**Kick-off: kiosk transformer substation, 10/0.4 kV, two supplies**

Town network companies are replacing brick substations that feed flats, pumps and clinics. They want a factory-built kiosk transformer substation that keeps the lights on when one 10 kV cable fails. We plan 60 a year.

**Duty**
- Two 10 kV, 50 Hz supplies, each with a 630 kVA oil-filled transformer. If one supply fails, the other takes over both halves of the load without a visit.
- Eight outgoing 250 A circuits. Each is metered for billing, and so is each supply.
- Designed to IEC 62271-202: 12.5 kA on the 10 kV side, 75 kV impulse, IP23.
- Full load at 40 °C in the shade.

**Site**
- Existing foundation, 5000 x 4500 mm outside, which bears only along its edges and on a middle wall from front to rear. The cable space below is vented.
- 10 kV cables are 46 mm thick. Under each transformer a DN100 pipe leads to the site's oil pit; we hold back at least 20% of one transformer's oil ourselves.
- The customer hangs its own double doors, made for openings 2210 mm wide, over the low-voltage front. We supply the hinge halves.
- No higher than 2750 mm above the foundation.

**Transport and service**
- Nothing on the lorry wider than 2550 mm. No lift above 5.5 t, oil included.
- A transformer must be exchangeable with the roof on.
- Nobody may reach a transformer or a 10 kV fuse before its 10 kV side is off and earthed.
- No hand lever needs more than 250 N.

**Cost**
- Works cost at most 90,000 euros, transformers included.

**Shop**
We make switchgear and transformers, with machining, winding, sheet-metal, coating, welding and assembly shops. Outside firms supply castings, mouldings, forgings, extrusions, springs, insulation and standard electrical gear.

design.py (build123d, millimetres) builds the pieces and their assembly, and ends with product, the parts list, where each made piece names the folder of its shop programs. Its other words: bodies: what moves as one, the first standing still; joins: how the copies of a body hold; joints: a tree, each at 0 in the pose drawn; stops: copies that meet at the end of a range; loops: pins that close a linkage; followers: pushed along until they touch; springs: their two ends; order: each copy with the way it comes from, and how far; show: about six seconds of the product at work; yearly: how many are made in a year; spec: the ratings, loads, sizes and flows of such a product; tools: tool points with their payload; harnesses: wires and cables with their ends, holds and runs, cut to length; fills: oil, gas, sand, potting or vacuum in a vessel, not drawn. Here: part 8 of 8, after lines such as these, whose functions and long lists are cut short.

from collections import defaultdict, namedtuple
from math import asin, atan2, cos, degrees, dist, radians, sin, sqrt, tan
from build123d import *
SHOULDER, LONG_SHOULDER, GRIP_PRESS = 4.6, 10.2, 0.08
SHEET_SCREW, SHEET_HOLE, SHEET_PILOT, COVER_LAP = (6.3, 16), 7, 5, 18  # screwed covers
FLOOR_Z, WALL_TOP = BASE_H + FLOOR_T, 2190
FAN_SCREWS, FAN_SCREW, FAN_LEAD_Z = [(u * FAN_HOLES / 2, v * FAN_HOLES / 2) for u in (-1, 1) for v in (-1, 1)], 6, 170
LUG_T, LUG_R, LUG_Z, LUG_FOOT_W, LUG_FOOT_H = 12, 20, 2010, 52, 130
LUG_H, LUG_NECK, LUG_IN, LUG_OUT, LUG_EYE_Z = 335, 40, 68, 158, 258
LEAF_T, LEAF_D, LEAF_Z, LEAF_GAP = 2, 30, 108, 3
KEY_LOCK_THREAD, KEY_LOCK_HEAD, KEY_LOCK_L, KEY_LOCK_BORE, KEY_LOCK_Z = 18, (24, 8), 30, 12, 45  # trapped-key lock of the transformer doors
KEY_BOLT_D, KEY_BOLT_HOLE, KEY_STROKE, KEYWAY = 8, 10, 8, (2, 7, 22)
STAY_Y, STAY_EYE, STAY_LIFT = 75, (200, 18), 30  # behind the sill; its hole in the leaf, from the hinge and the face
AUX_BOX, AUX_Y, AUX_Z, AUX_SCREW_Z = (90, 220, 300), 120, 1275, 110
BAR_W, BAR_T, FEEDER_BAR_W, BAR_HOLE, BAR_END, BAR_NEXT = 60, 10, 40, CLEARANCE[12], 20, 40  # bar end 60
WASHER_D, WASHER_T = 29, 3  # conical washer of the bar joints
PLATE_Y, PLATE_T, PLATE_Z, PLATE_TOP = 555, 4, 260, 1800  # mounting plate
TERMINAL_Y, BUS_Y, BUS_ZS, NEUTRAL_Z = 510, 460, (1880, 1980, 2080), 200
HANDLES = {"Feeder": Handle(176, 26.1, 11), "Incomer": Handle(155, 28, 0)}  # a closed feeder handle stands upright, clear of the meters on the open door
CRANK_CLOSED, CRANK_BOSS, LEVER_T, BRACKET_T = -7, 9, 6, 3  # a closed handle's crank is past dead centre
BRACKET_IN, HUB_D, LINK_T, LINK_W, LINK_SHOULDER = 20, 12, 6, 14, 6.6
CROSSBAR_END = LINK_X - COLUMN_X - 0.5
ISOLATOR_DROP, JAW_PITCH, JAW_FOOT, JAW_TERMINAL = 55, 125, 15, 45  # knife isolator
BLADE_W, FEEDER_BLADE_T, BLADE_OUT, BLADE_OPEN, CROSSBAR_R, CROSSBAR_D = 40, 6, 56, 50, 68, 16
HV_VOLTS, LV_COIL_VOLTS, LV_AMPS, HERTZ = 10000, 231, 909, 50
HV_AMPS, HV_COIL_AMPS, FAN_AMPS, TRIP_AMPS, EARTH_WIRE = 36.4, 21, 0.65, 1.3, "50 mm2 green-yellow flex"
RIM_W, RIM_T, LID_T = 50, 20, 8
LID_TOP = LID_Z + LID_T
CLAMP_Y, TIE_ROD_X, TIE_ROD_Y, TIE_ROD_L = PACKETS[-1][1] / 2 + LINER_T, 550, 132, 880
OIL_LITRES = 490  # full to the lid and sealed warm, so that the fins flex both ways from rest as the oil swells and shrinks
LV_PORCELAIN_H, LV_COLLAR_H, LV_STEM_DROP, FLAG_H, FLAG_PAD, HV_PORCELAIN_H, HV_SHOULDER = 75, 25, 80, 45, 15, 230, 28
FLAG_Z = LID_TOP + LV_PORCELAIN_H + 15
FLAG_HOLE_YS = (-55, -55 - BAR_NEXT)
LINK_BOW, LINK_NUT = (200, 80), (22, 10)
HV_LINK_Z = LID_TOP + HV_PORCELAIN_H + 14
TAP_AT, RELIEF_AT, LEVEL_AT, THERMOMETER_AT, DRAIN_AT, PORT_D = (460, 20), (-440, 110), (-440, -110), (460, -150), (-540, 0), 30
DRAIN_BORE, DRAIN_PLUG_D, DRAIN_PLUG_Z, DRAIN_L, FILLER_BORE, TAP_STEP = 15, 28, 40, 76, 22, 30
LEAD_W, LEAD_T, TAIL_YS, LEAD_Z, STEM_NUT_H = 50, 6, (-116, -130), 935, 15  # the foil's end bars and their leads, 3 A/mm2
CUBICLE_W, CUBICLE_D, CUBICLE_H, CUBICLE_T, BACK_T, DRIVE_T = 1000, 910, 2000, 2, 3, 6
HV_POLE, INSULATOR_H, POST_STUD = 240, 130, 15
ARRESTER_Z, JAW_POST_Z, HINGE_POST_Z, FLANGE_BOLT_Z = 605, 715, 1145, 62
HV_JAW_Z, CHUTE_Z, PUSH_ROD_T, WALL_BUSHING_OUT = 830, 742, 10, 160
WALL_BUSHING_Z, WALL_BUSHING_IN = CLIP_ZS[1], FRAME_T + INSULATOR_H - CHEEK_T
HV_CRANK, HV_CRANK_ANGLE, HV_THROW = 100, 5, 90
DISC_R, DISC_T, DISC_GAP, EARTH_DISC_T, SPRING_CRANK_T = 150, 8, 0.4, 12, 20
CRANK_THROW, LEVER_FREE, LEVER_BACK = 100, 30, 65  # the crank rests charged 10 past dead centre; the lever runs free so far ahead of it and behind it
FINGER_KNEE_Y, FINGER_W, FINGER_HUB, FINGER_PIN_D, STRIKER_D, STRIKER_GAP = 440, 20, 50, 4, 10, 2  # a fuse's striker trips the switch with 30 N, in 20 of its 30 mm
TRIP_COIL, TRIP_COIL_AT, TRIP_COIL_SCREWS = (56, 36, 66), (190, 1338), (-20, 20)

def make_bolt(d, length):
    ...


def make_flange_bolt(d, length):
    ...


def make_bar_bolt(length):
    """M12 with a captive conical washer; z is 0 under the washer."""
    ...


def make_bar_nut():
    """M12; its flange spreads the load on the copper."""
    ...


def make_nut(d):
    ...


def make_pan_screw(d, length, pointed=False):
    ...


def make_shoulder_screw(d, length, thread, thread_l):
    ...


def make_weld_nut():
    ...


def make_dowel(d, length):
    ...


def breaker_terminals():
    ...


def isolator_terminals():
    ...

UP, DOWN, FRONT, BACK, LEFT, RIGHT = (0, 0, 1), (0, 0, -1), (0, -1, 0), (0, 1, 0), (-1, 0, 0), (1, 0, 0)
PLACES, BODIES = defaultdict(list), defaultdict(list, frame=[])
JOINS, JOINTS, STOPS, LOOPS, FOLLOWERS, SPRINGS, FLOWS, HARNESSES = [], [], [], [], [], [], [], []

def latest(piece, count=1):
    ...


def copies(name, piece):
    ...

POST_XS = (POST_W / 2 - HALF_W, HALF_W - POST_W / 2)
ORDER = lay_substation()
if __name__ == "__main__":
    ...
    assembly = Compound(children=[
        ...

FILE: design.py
        *copies("Weld nut", make_weld_nut()),  # Weld nut
        *copies("Shoulder screw 8x4", make_shoulder_screw(8, SHOULDER, 6, 5)),  # Shoulder screw 8x4
        *copies("Shoulder screw 8x6", make_shoulder_screw(8, LINK_SHOULDER, 6, LEVER_T)),  # Shoulder screw 8x6
        *copies("Shoulder screw 8x10", make_shoulder_screw(8, LONG_SHOULDER, 6, 8)),  # Shoulder screw 8x10
        *copies("Shoulder screw 8x16", make_shoulder_screw(8, 16, 6, DISC_T)),  # Shoulder screw 8x16
        *copies("Shoulder screw 8x25", make_shoulder_screw(8, 25, 6, DISC_T)),  # Shoulder screw 8x25
        *copies("Shoulder screw 8x50", make_shoulder_screw(8, 50, 6, 5)),  # Shoulder screw 8x50
        *copies("Shoulder screw 8x60", make_shoulder_screw(8, 60, 6, DRIVE_T)),  # Shoulder screw 8x60
        *copies("Crossbar screw", make_shoulder_screw(8, LINK_SHOULDER, 6, 12)),  # Crossbar screw
        *copies("Bar bolt M12x25", make_bar_bolt(25)),  # Bar bolt M12x25
        *copies("Bar bolt M12x35", make_bar_bolt(35)),  # Bar bolt M12x35
        *copies("Bar bolt M12x40", make_bar_bolt(40)),  # Bar bolt M12x40
        *copies("Bar bolt M12x50", make_bar_bolt(50)),  # Bar bolt M12x50
        *copies("Bar nut", make_bar_nut()),  # Bar nut
        *copies("Flange bolt M6x30", make_flange_bolt(6, 30)),  # Flange bolt M6x30
        *copies("Fan screw", make_flange_bolt(FAN_SCREW, 10)),  # Fan screw
        *copies("Flange bolt M10x20", make_flange_bolt(10, 20)),  # Flange bolt M10x20
        *copies("Bolt M8x12", make_bolt(8, 12)),  # Bolt M8x12
        *copies("Bolt M8x16", make_bolt(8, 16)),  # Bolt M8x16
        *copies("Bolt M8x20", make_bolt(8, 20)),  # Bolt M8x20
        *copies("Bolt M8x25", make_bolt(8, 25)),  # Bolt M8x25
        *copies("Bolt M8x40", make_bolt(8, 40)),  # Bolt M8x40
        *copies("Bolt M8x70", make_bolt(8, 70)),  # Bolt M8x70
        *copies("Bolt M8x110", make_bolt(8, 110)),  # Bolt M8x110
        *copies("Bolt M10x12", make_bolt(10, 12)),  # Bolt M10x12
        *copies("Bolt M10x16", make_bolt(10, 16)),  # Bolt M10x16
        *copies("Bolt M10x30", make_bolt(10, 30)),  # Bolt M10x30
        *copies("Bolt M12x30", make_bolt(12, 30)),  # Bolt M12x30
        *copies("Bolt M12x100", make_bolt(12, 100)),  # Bolt M12x100
        *copies("Bolt M16x230", make_bolt(16, 230)),  # Bolt M16x230
        *copies("Nut M10", make_nut(10)),  # Nut M10
        *copies("Nut M12", make_nut(12)),  # Nut M12
        *copies("Nut M16", make_nut(16)),  # Nut M16
        *copies("Finger pin", make_dowel(FINGER_PIN_D, FINGER_HUB)),  # Finger pin
        *copies("Screw M4x5", make_pan_screw(4, 5)),  # Screw M4x5
        *copies("Screw M4x8", make_pan_screw(4, 8)),  # Screw M4x8
        *copies("Screw M4x10", make_pan_screw(4, 10)),  # Screw M4x10
        *copies("Screw M4x35", make_pan_screw(4, 35)),  # Screw M4x35
        *copies("Screw M5x12", make_pan_screw(5, 12)),  # Screw M5x12
        *copies("Screw M5x16", make_pan_screw(5, 16)),  # Screw M5x16
        *copies("Screw M6x10", make_pan_screw(6, 10)),  # Screw M6x10
        *copies("Roofing screw", make_pan_screw(4.8, 13, pointed=True)),  # Roofing screw
        *copies("Sheet screw", make_pan_screw(*SHEET_SCREW, pointed=True)),  # Sheet screw
    ])


# ---- Product
def made(folder, material, finish, **more):
    return {"folder": folder, "material": material, "finish": finish, **more}


def bought(name, material, finish, grams, threaded=None):
    return {"bought": name, "material": material, "finish": finish, "grams": grams, **({"threads": threaded} if threaded else {})}


def threads(d, starts, run, male=False):
    return [{"male": male, "d": d, "pitch": PITCHES[d], "from": list(start), "to": [a + b for a, b in zip(start, run)]} for start in starts]


def shoulder_screw(d, length, thread, thread_l):
    grams = round(0.006 * d * d * (length + thread_l + d))
    return bought(f"shoulder screw M{thread}, shoulder {d} x {length}, with locking patch", "steel", ZINC, grams, threads(thread, [(0, 0, -length)], (0, 0, -thread_l), male=True))


def flange_bolt(d, length):
    return bought(f"DIN6921 M{d}x{length} flange bolt", "steel", ZINC, round(0.006 * d * d * (length + 2.5 * d)), threads(d, [(0, 0, 0)], (0, 0, -length), male=True))


def bar_bolt(length):
    return bought(f"M12x{length} hexagon bolt with captive conical washer, DIN6900-5", "steel", ZINC, round(28 + 0.75 * length), threads(12, [(0, 0, 0)], (0, 0, WASHER_T - length), male=True))


def every(ending, value):
    return {joint["name"]: value for joint in JOINTS if joint["name"].endswith(ending)}


def stays(lift, swung=True):
    names = {joint["name"]: sum(joint["range"]["turn"]) for joint in JOINTS if joint["name"].endswith("stay")}
    return {f"{name}.{freedom}": value for name, swing in names.items() for freedom, value in (("slide", lift), ("turn", swing * swung))}


PITCHES = {5: 0.8, 6: 1, 8: 1.25, 10: 1.5, 12: 1.75, 16: 2, 18: 1.5, 22: 1.5, 30: 2}
S235, S355, DC01, CORE_STEEL, COPPER, ZINC = "mild steel S235", "structural steel S355", "steel DC01", "grain-oriented electrical steel", "copper ETP", "zinc steel"
CONTACT_STRIP = "beryllium copper"  # the high-conductivity grade, CuNi2Be
GREY, BASE_GREY, PANEL_GREY, TANK_GREY = "#cfcecb paint", "#cfcac4 paint", "#d8dadc paint", "#7d868a paint"
BLUE, DOOR_BLUE, PRIMER, GLAZE = "#0b74d0 paint", "#1660b0 paint", "#8a3c26 paint", "#6a3420 paint"
BARREL = threads(22, [(0, 0, 0)], (0, 0, -20), male=True)
LOCK_THREAD = threads(KEY_LOCK_THREAD, [(0, 0, 0)], (0, 0, -KEY_LOCK_L), male=True)
SPIGOT = threads(PORT_D, [(0, 0, 0)], (0, 0, -LID_T), male=True)
FLAG_THREADS = threads(30, [(0, 0, 0)], (0, 0, -LV_STEM_DROP), male=True) + threads(12, [(0, y, FLAG_Z + FLAG_H - LID_TOP) for y in FLAG_HOLE_YS], (0, 0, -FLAG_PAD))
POST_THREADS = threads(12, [(0, 0, 0)], (0, 0, -POST_STUD), male=True) + threads(12, [(0, 0, INSULATOR_H - 25)], (0, 0, 25))
BUSHING_INSERTS = threads(12, [(0, 0, -WALL_BUSHING_OUT)], (0, 0, 25)) + threads(8, [(0, 0, WALL_BUSHING_IN - 14), (0, -FLANGE_BOLT_Z, 0), (0, FLANGE_BOLT_Z, 0)], (0, 0, 14))
BOX_THREADS = threads(5, [(0, 0, s * AUX_SCREW_Z) for s in (-1, 1)], (12, 0, 0))
BREAKER_THREADS = threads(12, [(x, TERMINAL_Y - PLATE_Y, z) for x, z in breaker_terminals()], (0, 25, 0))
ISOLATOR_THREADS = threads(12, [(x, -JAW_FOOT, z) for x, z in isolator_terminals()], (0, 20, 0))
CROSSBAR_THREAD = threads(6, [(CROSSBAR_END, 0, CROSSBAR_R)], (-18, 0, 0))
LINK_THREADS = threads(12, [(0, BAR_END + k * BAR_NEXT, BAR_T) for k in (0, 1)], (0, 0, LINK_NUT[1]))

product = {
    "name": "Two-module kiosk transformer substation, 2 x 630 kVA, 10/0.4 kV",
    "yearly": 60,
    "pieces": {
        "Base side": made("base_side", S235, BASE_GREY),
        "Base end": made("base_end", S235, BASE_GREY),
        "Cross member": made("cross_member", S355, BASE_GREY),
        "Oil tray": made("oil_tray", S235, BASE_GREY),
        "Tray outlet": made("tray_outlet", S235, BASE_GREY),
        "LV floor": made("lv_floor", S235, BASE_GREY),
        "Cable pit": made("cable_pit", S235, BASE_GREY),
        "Bay floor": made("bay_floor", S235, BASE_GREY),
        "HV floor": made("hv_floor", S235, BASE_GREY),
        "Transformer rail": made("transformer_rail", S235, BASE_GREY),
        "Chock": made("chock", S235, ZINC),
        "Rail stop": made("rail_stop", S235, BASE_GREY),
        "Earth boss": made("earth_boss", S235, BASE_GREY),
        "Striker": made("striker", S235, GREY),
        "Earth strip": made("earth_strip", S235, "black paint"),
        "Left post": made("left_post", S235, GREY),
        "Right post": made("right_post", S235, GREY),
        "Lug nut plate": made("lug_nut_plate", S235, GREY),
        "Stud": made("stud", S235, GREY),
        "Lintel": made("lintel", S235, DOOR_BLUE),
        "Top rail": made("top_rail", S235, DOOR_BLUE),
        "Front skin": made("front_skin", S235, GREY),
        "Rear skin": made("rear_skin", S235, GREY),
        "Inner front skin": made("inner_front_skin", S235, GREY),
        "Inner rear skin": made("inner_rear_skin", S235, GREY),
        "Left LV partition": made("left_lv_partition", S235, GREY),
        "Right LV partition": made("right_lv_partition", S235, GREY),
        "Joint hatch": made("joint_hatch", S235, GREY),
        "Link hatch": made("link_hatch", S235, GREY),
        "HV partition": made("hv_partition", S235, GREY),
        "Rear header": made("rear_header", S235, DOOR_BLUE),
        "Door keeper": made("door_keeper", S235, GREY),
        "Barrier hook": made("barrier_hook", S235, GREY),
        "Barrier": made("barrier", "pine", "red paint"),
        "Lifting lug": made("lifting_lug", S355, BLUE),
        "Wide roof pan": made("wide_roof_pan", S355, BLUE),
        "Narrow roof pan": made("narrow_roof_pan", S355, BLUE),
        "Right gable": made("right_gable", S235, BLUE),

        "Left gable": made("left_gable", S235, BLUE),
        "Eave beam": made("eave_beam", S235, BLUE),
        "Ridge beam": made("ridge_beam", S235, BLUE),
        "Rafter": made("rafter", S235, BLUE),
        "Ridge cap": made("ridge_cap", S235, BLUE),
        "Door stay": made("door_stay", S235, ZINC, set=True),
        "Side main leaf": made("side_main_leaf", DC01, DOOR_BLUE),
        "Side second leaf": made("side_second_leaf", DC01, DOOR_BLUE),
        "Rear main leaf": made("rear_main_leaf", DC01, DOOR_BLUE),
        "Rear second leaf": made("rear_second_leaf", DC01, DOOR_BLUE),
        "Warning sign": made("warning_sign", "aluminium 5052-H32", "#f0d018 paint"),
        "Keyed lock case": made("keyed_lock_case", S235, "black paint"),
        "Lock spindle": made("lock_spindle", "free-cutting steel 11SMnPb30", ZINC),
        "Lock cam": made("lock_cam", S235, ZINC),
        "Foot rod": made("foot_rod", S235, ZINC),
        "Side foot rod": made("side_foot_rod", S235, ZINC),
        "Side head rod": made("side_head_rod", S235, ZINC),
        "Rear head rod": made("rear_head_rod", S235, ZINC),
        "Rod pawl": made("rod_pawl", S235, ZINC),
        "Pawl block": made("pawl_block", S235, DOOR_BLUE),
        "Leaf finger": made("leaf_finger", S235, DOOR_BLUE),
        "Tank floor": made("tank_floor", S235, TANK_GREY),
        "Tank rim": made("tank_rim", S235, TANK_GREY),
        "Tank lid": made("tank_lid", S235, TANK_GREY),
        "Core hanger": made("core_hanger", S235, TANK_GREY),
        "Core cradle": made("core_cradle", S235, TANK_GREY),
        "Bushing plate": made("bushing_plate", "stainless steel 304", TANK_GREY),
        "Skid": made("skid", S235, TANK_GREY),
        "Long fin wall": made("long_fin_wall", S235, TANK_GREY),
        "Short fin wall": made("short_fin_wall", S235, TANK_GREY),
        "Lid gasket": made("lid_gasket", "rubber NBR", "black rubber"),
        "Core limb": made("core_limb", CORE_STEEL, "steel"),
        "Core yoke": made("core_yoke", CORE_STEEL, "steel"),
        "Core clamp": made("core_clamp", S235, PRIMER),
        "Clamp liner": made("clamp_liner", "pressboard", "#c49a5c plastic"),
        "Yoke wrap": made("yoke_wrap", "pressboard", "#c49a5c plastic"),
        "Coil plate": made("coil_plate", "laminated pressboard", "#c49a5c plastic"),
        "Coil wedge": made("coil_wedge", "laminated pressboard", "#c49a5c plastic"),
        "Lead clamp": made("lead_clamp", S235, PRIMER),
        "Phase lead A": made("phase_lead_a", COPPER, "copper"),
        "Phase lead B": made("phase_lead_b", COPPER, "copper"),
        "Phase lead C": made("phase_lead_c", COPPER, "copper"),
        "Star bar": made("star_bar", COPPER, "copper"),
        "LV winding": made("lv_winding", "copper winding", "copper"),
        "HV winding": made("hv_winding", "copper winding", "copper"),
        "Coil barrier": made("coil_barrier", "insulation winding", "#c49a5c plastic"),
        "Cubicle front": made("cubicle_front", DC01, PANEL_GREY),
        "Cubicle side": made("cubicle_side", DC01, PANEL_GREY),
        "Drive side": made("drive_side", S355, PANEL_GREY),
        "Cubicle back": made("cubicle_back", DC01, PANEL_GREY),
        "Cubicle top": made("cubicle_top", DC01, PANEL_GREY),
        "Cubicle door": made("cubicle_door", DC01, PANEL_GREY),
        "Cubicle door stop": made("cubicle_door_stop", DC01, PANEL_GREY),
        "Cable cover": made("cable_cover", DC01, PANEL_GREY),
        "Cubicle shelf": made("cubicle_shelf", "GPO-3 laminate", "#a8352a plastic"),
        "Switch frame": made("switch_frame", S235, PANEL_GREY),
        "Drive guard": made("drive_guard", DC01, PANEL_GREY),
        "Cubicle window": made("cubicle_window", "PC", "clear"),
        "Stop pin": made("stop_pin", S355, PANEL_GREY),
        "Spring anchor": made("spring_anchor", S235, PANEL_GREY),
        "Shaft bush": made("shaft_bush", "bronze CuSn12", "bronze"),
        "Switch shaft": made("switch_shaft", S355, ZINC),
        "Earth shaft": made("earth_shaft", S355, ZINC),
        "Upper earth shaft": made("upper_earth_shaft", S355, ZINC),
        "Earth coupler": made("earth_coupler", S235, ZINC),
        "Trip shaft": made("trip_shaft", S355, ZINC),
        "Trip finger": made("trip_finger", "G10 laminate", "#b9b070 plastic"),
        "Trip rocker": made("trip_rocker", S235, ZINC),
        "Switch crank": made("switch_crank", S235, ZINC),
        "Switch lever": made("switch_lever", S235, ZINC),
        "Drive plate": made("drive_plate", S235, ZINC),
        "Drive latch": made("drive_latch", S355, ZINC),
        "Spring pin": made("spring_pin", S235, ZINC),
        "Spring crank": made("spring_crank", S235, ZINC),
        "Crank pin": made("crank_pin", S355, ZINC),
        "Plate pin": made("plate_pin", S235, ZINC),
        "Earth lever": made("earth_lever", S235, "red paint"),
        "Toggle spring": made("toggle_spring", "spring steel", "blackened steel"),
        "Closing spring": made("closing_spring", "spring steel", "blackened steel"),
        "Opening spring": made("opening_spring", "spring steel", "blackened steel"),
        "Latch spring": made("latch_spring", "spring steel", "blackened steel"),
        "Earth blade": made("earth_blade", COPPER, "copper"),
        "Interlock bolt": made("interlock_bolt", S235, ZINC),
        "Interlock guide": made("interlock_guide", S235, PANEL_GREY),
        "Pawl bracket": made("pawl_bracket", S235, PANEL_GREY),
        "Door pawl": made("door_pawl", S235, ZINC),
        "Door staple": made("door_staple", S235, PANEL_GREY),
        "Cable terminal": made("cable_terminal", COPPER, "copper"),
        "HV jaw": made("hv_jaw", CONTACT_STRIP, "silver"),
        "Arcing jaw": made("arcing_jaw", CONTACT_STRIP, "silver"),
        "Hinge bar": made("hinge_bar", COPPER, "copper"),
        "Clip bar": made("clip_bar", COPPER, "copper"),
        "Earth jaw": made("earth_jaw", CONTACT_STRIP, "silver"),
        "HV hinge": made("hv_hinge", CONTACT_STRIP, "silver"),
        "HV blade": made("hv_blade", COPPER, "silver"),
        "Arcing knife": made("arcing_knife", "copper CuCr1Zr", "copper"),
        "HV pivot rivet": made("hv_pivot_rivet", "brass C260", "brass", set=True),
        "Arc chute": made("arc_chute", "GPO-3 laminate", "white plastic"),
        "Push rod": made("push_rod", "G10 laminate", "#b9b070 plastic"),
        "Fuse clip": made("fuse_clip", "phosphor bronze", "silver"),
        "Feeder riser A": made("feeder_riser_a", COPPER, "copper"),
        "Feeder riser B": made("feeder_riser_b", COPPER, "copper"),
        "Feeder riser C": made("feeder_riser_c", COPPER, "copper"),
        "Breaker riser A": made("breaker_riser_a", COPPER, "copper"),
        "Breaker riser B": made("breaker_riser_b", COPPER, "copper"),
        "Breaker riser C": made("breaker_riser_c", COPPER, "copper"),
        "Dropper A": made("dropper_a", COPPER, "copper"),
        "Dropper B": made("dropper_b", COPPER, "copper"),
        "Dropper C": made("dropper_c", COPPER, "copper"),
        "Branch A": made("branch_a", COPPER, "copper"),
        "Branch B": made("branch_b", COPPER, "copper"),
        "Branch C": made("branch_c", COPPER, "copper"),
        "Breaker link": made("breaker_link", COPPER, "copper"),
        "Incomer tail": made("incomer_tail", COPPER, "copper"),
        "Neutral tail": made("neutral_tail", COPPER, "copper"),
        "Tie tail": made("tie_tail", COPPER, "copper"),
        "Tie bar": made("tie_bar", COPPER, "copper"),
        "Long tie bar": made("long_tie_bar", COPPER, "copper"),
        "Short tie bar": made("short_tie_bar", COPPER, "copper"),
        "Long busbar": made("long_busbar", COPPER, "copper"),
        "Short busbar": made("short_busbar", COPPER, "copper"),
        "Long neutral bar": made("long_neutral_bar", COPPER, "copper"),
        "Short neutral bar": made("short_neutral_bar", COPPER, "copper"),
        "Feeder front": made("feeder_front", DC01, PANEL_GREY),
        "Incomer front": made("incomer_front", DC01, PANEL_GREY),
        "Tie front": made("tie_front", DC01, PANEL_GREY),
        "Plain head": made("plain_head", DC01, PANEL_GREY),
        "Instrument head": made("instrument_head", DC01, PANEL_GREY),
        "Left panel side": made("left_panel_side", DC01, PANEL_GREY),
        "Right panel side": made("right_panel_side", DC01, PANEL_GREY),
        "End cover": made("end_cover", DC01, PANEL_GREY),
        "Tie guard": made("tie_guard", DC01, GREY),
        "Door stop": made("door_stop", DC01, PANEL_GREY),
        "Loom bar": made("loom_bar", DC01, PANEL_GREY),
        "Door check": made("door_check", DC01, PANEL_GREY),
        "Check bar": made("check_bar", S235, PANEL_GREY),
        "Feeder plate": made("feeder_plate", DC01, PANEL_GREY),
        "Cable hood": made("cable_hood", DC01, PANEL_GREY),
        "Incomer plate": made("incomer_plate", DC01, PANEL_GREY),
        "Tie plate": made("tie_plate", DC01, PANEL_GREY),
        "Feeder door": made("feeder_door", DC01, PANEL_GREY),
        "Incomer door": made("incomer_door", DC01, PANEL_GREY),
        "Tie door": made("tie_door", DC01, PANEL_GREY),
        "Long plinth": made("long_plinth", S235, PANEL_GREY),
        "Short plinth": made("short_plinth", S235, PANEL_GREY),
        "Sector bracket": made("sector_bracket", DC01, PANEL_GREY),
        "Feeder bracket": made("feeder_bracket", DC01, PANEL_GREY),
        "Bus support": made("bus_support", "GPO-3 laminate", "#a8352a plastic"),
        "Dropper cleat": made("dropper_cleat", "GPO-3 laminate", "#a8352a plastic"),
        "Tail cleat": made("tail_cleat", "GPO-3 laminate", "#a8352a plastic"),
        "Tie cleat": made("tie_cleat", "GPO-3 laminate", "#a8352a plastic"),
        "Cleat cap": made("cleat_cap", "GPO-3 laminate", "#a8352a plastic"),
        "Tie cleat cap": made("tie_cleat_cap", "GPO-3 laminate", "#a8352a plastic"),
        "Link plate": made("link_plate", "GPO-3 laminate", "#a8352a plastic"),
        "Isolator link": made("isolator_link", S235, ZINC),
        "Feeder link": made("feeder_link", S235, ZINC),
        "Feeder lever": made("feeder_lever", S355, ZINC),
        "Incomer lever": made("incomer_lever", S355, ZINC),
        "Lever hub": made("lever_hub", S235, ZINC),
        "Left hinge pin": bought("weld-on lift-off flag hinge 22 x 115, left", "steel", BLUE, 420),
        "Left hinge socket": bought("weld-on lift-off flag hinge 22 x 115, left", "steel", BLUE, 350),
        "Right hinge pin": bought("weld-on lift-off flag hinge 22 x 115, right", "steel", BLUE, 420),
        "Right hinge socket": bought("weld-on lift-off flag hinge 22 x 115, right", "steel", BLUE, 350),
        "Louvre screen": bought("welded wire mesh 10 x 10 x 1", "steel", "blackened steel", 800),
        "Side door seal": bought("self-adhesive EPDM foam strip 6 x 4.5, 6 m", "foam", "black rubber", 50),
        "Rear door seal": bought("self-adhesive EPDM foam strip 6 x 4.5, 6 m", "foam", "black rubber", 50),
        "Gland plate": bought("snap-in membrane gland plate for four cables", "PP", "grey plastic", 260),
        "Cable gland": bought("weld-in cable gland for 46 mm cable", "steel", ZINC, 850),
        "Grommet": bought("cable grommet 25 x 15", "rubber EPDM", "#d8dadc plastic", 3),
        "Partition grommet": bought("cable grommet 25 x 10", "rubber EPDM", "black rubber", 4),
        "Bay fan": bought("guarded plate fan 350, 230 V 140 W, with 40 C thermostat and thermal cut-out", "steel", "black paint", 7800),
        "Frame hinge": bought("weld-on butt hinge 44 x 54", "steel", "black paint", 60),
        "Door hinge": bought("weld-on butt hinge 44 x 54", "steel", "black paint", 60),
        "Latch body": bought("snap-in quarter-turn latch 22, square key", "PA6", "chrome", 15),
        "Latch cam": bought("snap-in quarter-turn latch 22, square key", "zinc", "blackened steel", 30),
        "Key lock": bought("trapped-key push lock M18 x 1.5", "brass", "black paint", 55, LOCK_THREAD),
        "Key bolt": bought("trapped-key push lock M18 x 1.5", "brass", "chrome", 35),
        "Interlock key": bought("key for a pair of trapped-key locks", "nickel silver", "chrome", 10),
        "Cylinder lock": bought("weatherproof push cylinder lock M18 x 1.5, with key", "brass", "black paint", 55, LOCK_THREAD),
        "Cylinder bolt": bought("weatherproof push cylinder lock M18 x 1.5, with key", "brass", "chrome", 35),
        "Meter": bought("three-phase energy meter 3 x 230 V 5 A 2 W", "PC", "#647b82 plastic", 1400),
        "Test block": bought("sealable meter test block, ten ways", "bakelite", "black plastic", 400),
        "Instrument": bought("moving-iron panel meter 72 x 72", "PC", "#b4b7ba plastic", 200),
        "Green lamp": bought("LED pilot lamp 22 mm 230 V 0.5 W, green", "PC", "#12905a plastic", 25, BARREL),
        "Red lamp": bought("LED pilot lamp 22 mm 230 V 0.5 W, red", "PC", "#b01830 plastic", 25, BARREL),
        "Amber lamp": bought("LED pilot lamp 22 mm 230 V 0.5 W, amber", "PC", "#e89a14 plastic", 25, BARREL),
        "Black button": bought("push button 22 mm, black", "PA6", "black plastic", 40, BARREL),
        "Red button": bought("push button 22 mm, red", "PA6", "#b01830 plastic", 40, BARREL),
        "Selector": bought("cam selector switch 22 mm", "PA6", "#33363a plastic", 90, BARREL),
        "Ring nut": bought("ring nut M22 x 1.5", "PA6", "black plastic", 2, threads(22, [(0, 0, 0)], (0, 0, 5))),
        "Limit switch": bought("plunger limit switch 230 V with leads", "zinc", "black paint", 190),
        "Limit plunger": bought("plunger limit switch 230 V with leads", "PA6", "#e6dc7a plastic", 10),
        "Auxiliary box": bought("surface consumer unit with lighting breaker", "ABS V0", "#efeadb plastic", 1600, BOX_THREADS),
        "Light switch": bought("surface light switch 230 V", "ABS V0", "white plastic", 90),
        "Room lamp": bought("LED batten 230 V 9 W", "PC", "white plastic", 220),
        "Air breaker": bought("air circuit breaker 1250 A, three poles, motor operated, with undervoltage release", "BMC", "#3c4044 plastic", 38000, BREAKER_THREADS),
        "Tie cassette": bought("withdrawable air circuit breaker 1250 A, three poles, motor operated", "BMC", "#3c4044 plastic", 22000, BREAKER_THREADS),
        "Tie breaker": bought("withdrawable air circuit breaker 1250 A, three poles, motor operated", "BMC", "#3c4044 plastic", 34000),
        "Feeder breaker": bought("moulded-case breaker 250 A with current transformer module and three fused voltage taps, 2 A 50 kA", "BMC", "#4a5058 plastic", 3250),
        "Incomer CT": bought("current transformer 1000/5 A, two cores, with fused voltage tap and bar clamp", "PC V0", "#2c2e30 plastic", 900),
        "DIN rail": bought("slotted DIN rail 35 x 7.5", "steel", ZINC, 60),
        "Voltage relay": bought("three-phase voltage relay 400 V 2 W", "PC V0", "#d5d7d2 plastic", 130),
        "Control breaker": bought("miniature circuit breaker 6 A, three poles", "PA6 V0", "white plastic", 330),
        "Transfer controller": bought("automatic transfer controller 230 V 6 W", "PC V0", "#d5d7d2 plastic", 450),
        "Feeder isolator": bought("three-pole isolator 630 A", "BMC", "#5a3626 plastic", 5500, ISOLATOR_THREADS),
        "Feeder blades": bought("three-pole isolator 630 A", "copper", "copper", 1200, CROSSBAR_THREAD),
        "Incomer isolator": bought("three-pole isolator 1000 A", "BMC", "#5a3626 plastic", 7500, ISOLATOR_THREADS),
        "Incomer blades": bought("three-pole isolator 1000 A", "copper", "copper", 1900, CROSSBAR_THREAD),
        "Transformer link": bought("flexible laminated copper connector 60 x 10 with press-welded ends", "copper", "copper", 5600, LINK_THREADS),
        "Tie link": bought("flexible laminated copper expansion connector 60 x 10 x 260", "copper", "copper", 1500),
        "Neutral link": bought("flexible laminated copper expansion connector 60 x 10 x 410", "copper", "copper", 2300),
        "Ball knob": bought("push-on ball knob 36 for flat bar 16 x 6", "PVC", "black plastic", 30),
        "Long grip": bought("push-on grip for flat bar 18 x 6", "PVC", "black plastic", 90),
        "Castor": bought("rigid weld-on transformer castor 125", "steel", "black paint", 4800),
        "LV bushing": bought("transformer bushing DIN 42530 DT1250", "porcelain", GLAZE, 3900, FLAG_THREADS),
        "LV collar": bought("inner insulator and nut for a DT1250 bushing", "porcelain", GLAZE, 450, threads(30, [(0, 0, -LV_COLLAR_H)], (0, 0, -STEM_NUT_H))),
        "Stem nut": bought("brass thin nut M30 x 2", "brass", "brass", 140, threads(30, [(0, 0, 0)], (0, 0, STEM_NUT_H))),
        "HV bushing": bought("transformer bushing EN 50180 24/250", "porcelain", GLAZE, 4400, threads(12, [(0, 0, HV_LINK_Z - LID_TOP)], (0, 0, 22), male=True)),
        "Relief valve": bought("oil filler with pressure relief valve", "brass", "brass", 700, SPIGOT),
        "Level gauge": bought("float oil level gauge", "aluminium", "aluminium", 350, SPIGOT),
        "Thermometer": bought("bimetal dial thermometer 80 with pocket, two 230 V contacts and a loop terminal", "stainless steel", "stainless steel", 400, SPIGOT),
        "Drain valve": bought("quarter-turn oil drain valve DN15", "brass", "brass", 600, SPIGOT),
        "Drain cock": bought("quarter-turn oil drain valve DN15", "brass", "brass", 200),
        "Tap switch": bought("off-circuit tap switch, five positions", "aluminium", "aluminium", 500, SPIGOT),
        "Tap knob": bought("off-circuit tap switch, five positions", "PA6", "red plastic", 80),
        "Tap deck": bought("off-circuit tap switch, five positions", "phenolic laminate", "#7a4a22 plastic", 2600),
        "Trip coil": bought("shunt trip solenoid 230 V 300 VA, pushes 120 N over 8 mm", "steel", "black paint", 650, threads(5, [(0, 0, z) for z in TRIP_COIL_SCREWS], (10, 0, 0))),
        "Lever handle": bought("cylindrical handle 26 x 110 with M10 steel stud", "PA6", "black plastic", 130, threads(10, [(0, 0, 0)], (0, 0, -DISC_T), male=True)),
        "Buffer": bought("polyurethane buffer ring 56 x 16 x 28, 90 Shore A", "polyurethane rubber", "#b8481e plastic", 80),
        "Post insulator": bought("indoor post insulator 12 kV, 130 high", "epoxy", "#8c2f1c plastic", 800, POST_THREADS),
        "Surge arrester": bought("surge arrester 12 kV 10 kA", "epoxy", "grey plastic", 1400, POST_THREADS),
        "Wall bushing": bought("wall bushing 12 kV 250 A", "epoxy", "#8c2f1c plastic", 2400, BUSHING_INSERTS),
        "HV fuse": bought("HV fuse 12 kV 63 A, 292 long, with 80 N striker", "porcelain", GLAZE, 1700),
        "Tie rod": bought("tie bolt M16x880", "steel", "blackened steel", 1430, threads(16, [(0, 0, -TIE_ROD_L)], (0, 0, 200), male=True)),
        "Weld stud": bought("weld stud M10x40, ISO 13918", "steel", "steel", 26, threads(10, [(0, 0, 3)], (0, 0, 37), male=True)),
        "Weld nut": bought("DIN929 M10 weld nut", "steel", "steel", 11, threads(10, [(0, 0, 0)], (0, 0, 8))),
        "Shoulder screw 8x4": shoulder_screw(8, SHOULDER, 6, 5),
        "Shoulder screw 8x6": shoulder_screw(8, LINK_SHOULDER, 6, LEVER_T),
        "Shoulder screw 8x10": shoulder_screw(8, LONG_SHOULDER, 6, 8),
        "Shoulder screw 8x16": shoulder_screw(8, 16, 6, DISC_T),
        "Shoulder screw 8x25": shoulder_screw(8, 25, 6, DISC_T),
        "Shoulder screw 8x50": shoulder_screw(8, 50, 6, 5),
        "Shoulder screw 8x60": shoulder_screw(8, 60, 6, DRIVE_T),
        "Crossbar screw": shoulder_screw(8, LINK_SHOULDER, 6, 12),
        "Bar bolt M12x25": bar_bolt(25),
        "Bar bolt M12x35": bar_bolt(35),
        "Bar bolt M12x40": bar_bolt(40),
        "Bar bolt M12x50": bar_bolt(50),
        "Bar nut": bought("DIN6923 M12 flange nut", "steel", ZINC, 20, threads(12, [(0, 0, 0)], (0, 0, 12))),
        "Flange bolt M6x30": flange_bolt(6, 30),
        "Fan screw": bought("serrated flange bolt M6x10", "steel", ZINC, 6, threads(6, [(0, 0, 0)], (0, 0, -10), male=True)),
        "Flange bolt M10x20": flange_bolt(10, 20),
        "Bolt M8x12": {"bought": "ISO4017 M8x12"},
        "Bolt M8x16": {"bought": "ISO4017 M8x16"},
        "Bolt M8x20": {"bought": "ISO4017 M8x20"},
        "Bolt M8x25": {"bought": "ISO4017 M8x25"},
        "Bolt M8x40": {"bought": "ISO4017 M8x40"},
        "Bolt M8x70": {"bought": "ISO4017 M8x70"},
        "Bolt M8x110": {"bought": "ISO4017 M8x110"},
        "Bolt M10x12": {"bought": "ISO4017 M10x12"},
        "Bolt M10x16": {"bought": "ISO4017 M10x16"},
        "Bolt M10x30": {"bought": "ISO4017 M10x30"},
        "Bolt M12x30": {"bought": "ISO4017 M12x30"},
        "Bolt M12x100": {"bought": "ISO4017 M12x100"},
        "Bolt M16x230": {"bought": "ISO4017 M16x230"},
        "Nut M10": {"bought": "ISO4032 M10"},
        "Nut M12": {"bought": "ISO4032 M12"},
        "Nut M16": {"bought": "ISO4032 M16"},
        "Finger pin": {"bought": "ISO2338 4x50"},
        "Screw M4x5": {"bought": "ISO7045 M4x5"},
        "Screw M4x8": {"bought": "ISO7045 M4x8"},
        "Screw M4x10": {"bought": "ISO7045 M4x10"},
        "Screw M4x35": {"bought": "ISO7045 M4x35"},
        "Screw M5x12": {"bought": "ISO7045 M5x12"},
        "Screw M5x16": {"bought": "ISO7045 M5x16"},
        "Screw M6x10": {"bought": "ISO7045 M6x10"},
        "Roofing screw": {"bought": "TAPPING 4.8x13"},
        "Sheet screw": {"bought": "TAPPING 6.3x16"},
    },
    "bodies": dict(BODIES),
    # Soldered joins are brazed with the torch. The core's limbs are interleaved with the yokes and clamped, and only their varnish glues them
    "joins": JOINS,
    # The freed key is carried to the transformer's door, and draws back the bolt of the lock there
    "joints": JOINTS,
    "stops": STOPS,
    "loops": LOOPS,
    "followers": FOLLOWERS,
    "springs": SPRINGS,
    # Each section: 10 kV 36 A by cable, through the load-break switch and 63 A fuses to the transformer;
    # 400 V 909 A on bars 60 x 10 through isolator, current transformers and breaker to the busbars, and on to four 250 A breakers.
    # Metering: 5 A from each set of current transformers, and 230 V from their fused taps, over the door's hinge to a test block and its meter.
    # Control: 3 x 230 V from each incomer's fused voltage taps through a 6 A breaker to its voltage relay, breaker drive and door, and on to the
    # transfer controller, which feeds the tie from whichever section is live and lets two of the three breakers close. The limit switches are its door alarm.
    # A close button only asks the controller, so that rule holds by hand too; each incomer's undervoltage release keeps it open while its transformer is dead.
    # The transformer's doors open only with the key that its earthing switch gives up when closed, and give it back only when both leaves are shut and locked.
    # A blown fuse's striker trips the 10 kV switch in all three poles, and the voltage relay opens that section's breaker.
    # Cooling: 230 V 0.65 A from each control breaker through the partition to the fan of that transformer, which its thermostat starts.
    # If the oil still reaches 95 C, the thermometer's first contact opens that section's breaker. At 105 C its second feeds the trip coil, 230 V 1.3 A,
    # which opens the 10 kV switch, and so takes away its own supply.
    # Lighting: 230 V 9 W from the right control breaker through the auxiliary box. Every return and earth goes to the neutral bar, which is bonded to the earth strips.
    "harnesses": HARNESSES,
    "order": ORDER,
    "show": [{"move": {**every("handle", HANDLES["Feeder"].throw), **every("main handle", HANDLES["Incomer"].throw), **every("rear main leaf", 90)}, "seconds": 0.9},
             {"move": {**every("handle", 0), **every("rear second leaf", 90), **every("switch lever", LEVER_FREE)}, "seconds": 0.9},
             {"move": every("switch", HV_THROW), "seconds": 0.2},
             {"move": every("spring crank", CRANK_THROW), "seconds": 0.5},
             {"move": every("earthing", HV_THROW), "seconds": 0.4},
             {"move": {**every(("latch 1", "latch 2"), 90), **every("earthing key bolt", KEY_STROKE)}, "seconds": 0.2},
             {"move": {**every("door", 20), **every("key", KEYWAY[2])}, "seconds": 0.3},
             {"move": {**every("door", 40), **every("leaf key bolt", KEY_STROKE)}, "seconds": 0.2},
             {"move": {**every("door", 60), **every("bay main leaf lock", -90)}, "seconds": 0.3},
             {"move": {**every("door", 90), **every("bay main leaf", 90)}, "seconds": 1.1},
             {"move": {**every("bay second leaf", 90), **stays(STAY_LIFT, swung=False)}, "seconds": 1.1},
             {"move": stays(STAY_LIFT), "seconds": 0.5},
             {"move": {**stays(LEAF_Z + LEAF_T - FLOOR_Z), **every("taps", TAP_STEP)}, "seconds": 0.3}],
    "fills": [{"in": tank, "of": "mineral oil", "litres": OIL_LITRES} for tank in latest("Tank floor", 2)],
    "spec": {
        "volts": HV_VOLTS, "amps": HV_AMPS, "hz": HERTZ, "ka": 12.5, "bil_kv": 75, "watts_lost": 17300, "cooling": "ONAN", "ip": "IP23",  # once the front doors are hung
        "grams": 8000000,  # an estimate, with oil
        "size": [5100, 4800, 2480],
        "flows": FLOWS,
        "work": [{"drive": "left LV incomer main handle", "by": "arm", "out": "left LV incomer main isolator blades", "travel": BLADE_OPEN}],
        "loads": [{"on": "Lifting lug-1", "newtons": 11000, "way": list(UP), "at": [POST_XS[0] + LUG_T / 2, -(LUG_IN + LUG_OUT) / 2, LUG_Z + LUG_EYE_Z + 38]}],  # a quarter of a module, under a spreader
        "swap": {"pull": list(BACK), "grip": "HV fuse-1", "release": "spring clips", "live": False, "tools": True},
        "mates": [["DIN rail-1", "DIN rail"], ["Control breaker-1", "DIN foot"], ["Instrument head-1", "cutout 72"], ["Instrument-1", "meter 72"],
                  ["Incomer door-1", "22 mm hole"], ["Green lamp-1", "22 mm device"], ["Transformer link-1", "bar end 60"], ["Incomer CT-1", "CT window 60"],
                  ["Bushing plate-1", "tank hole 1/1250"], ["Tank lid-1", "tank hole 24/250"], ["HV fuse-1", "HV fuse 292"], ["Fuse clip-1", "HV clips 292"]],
    },
}
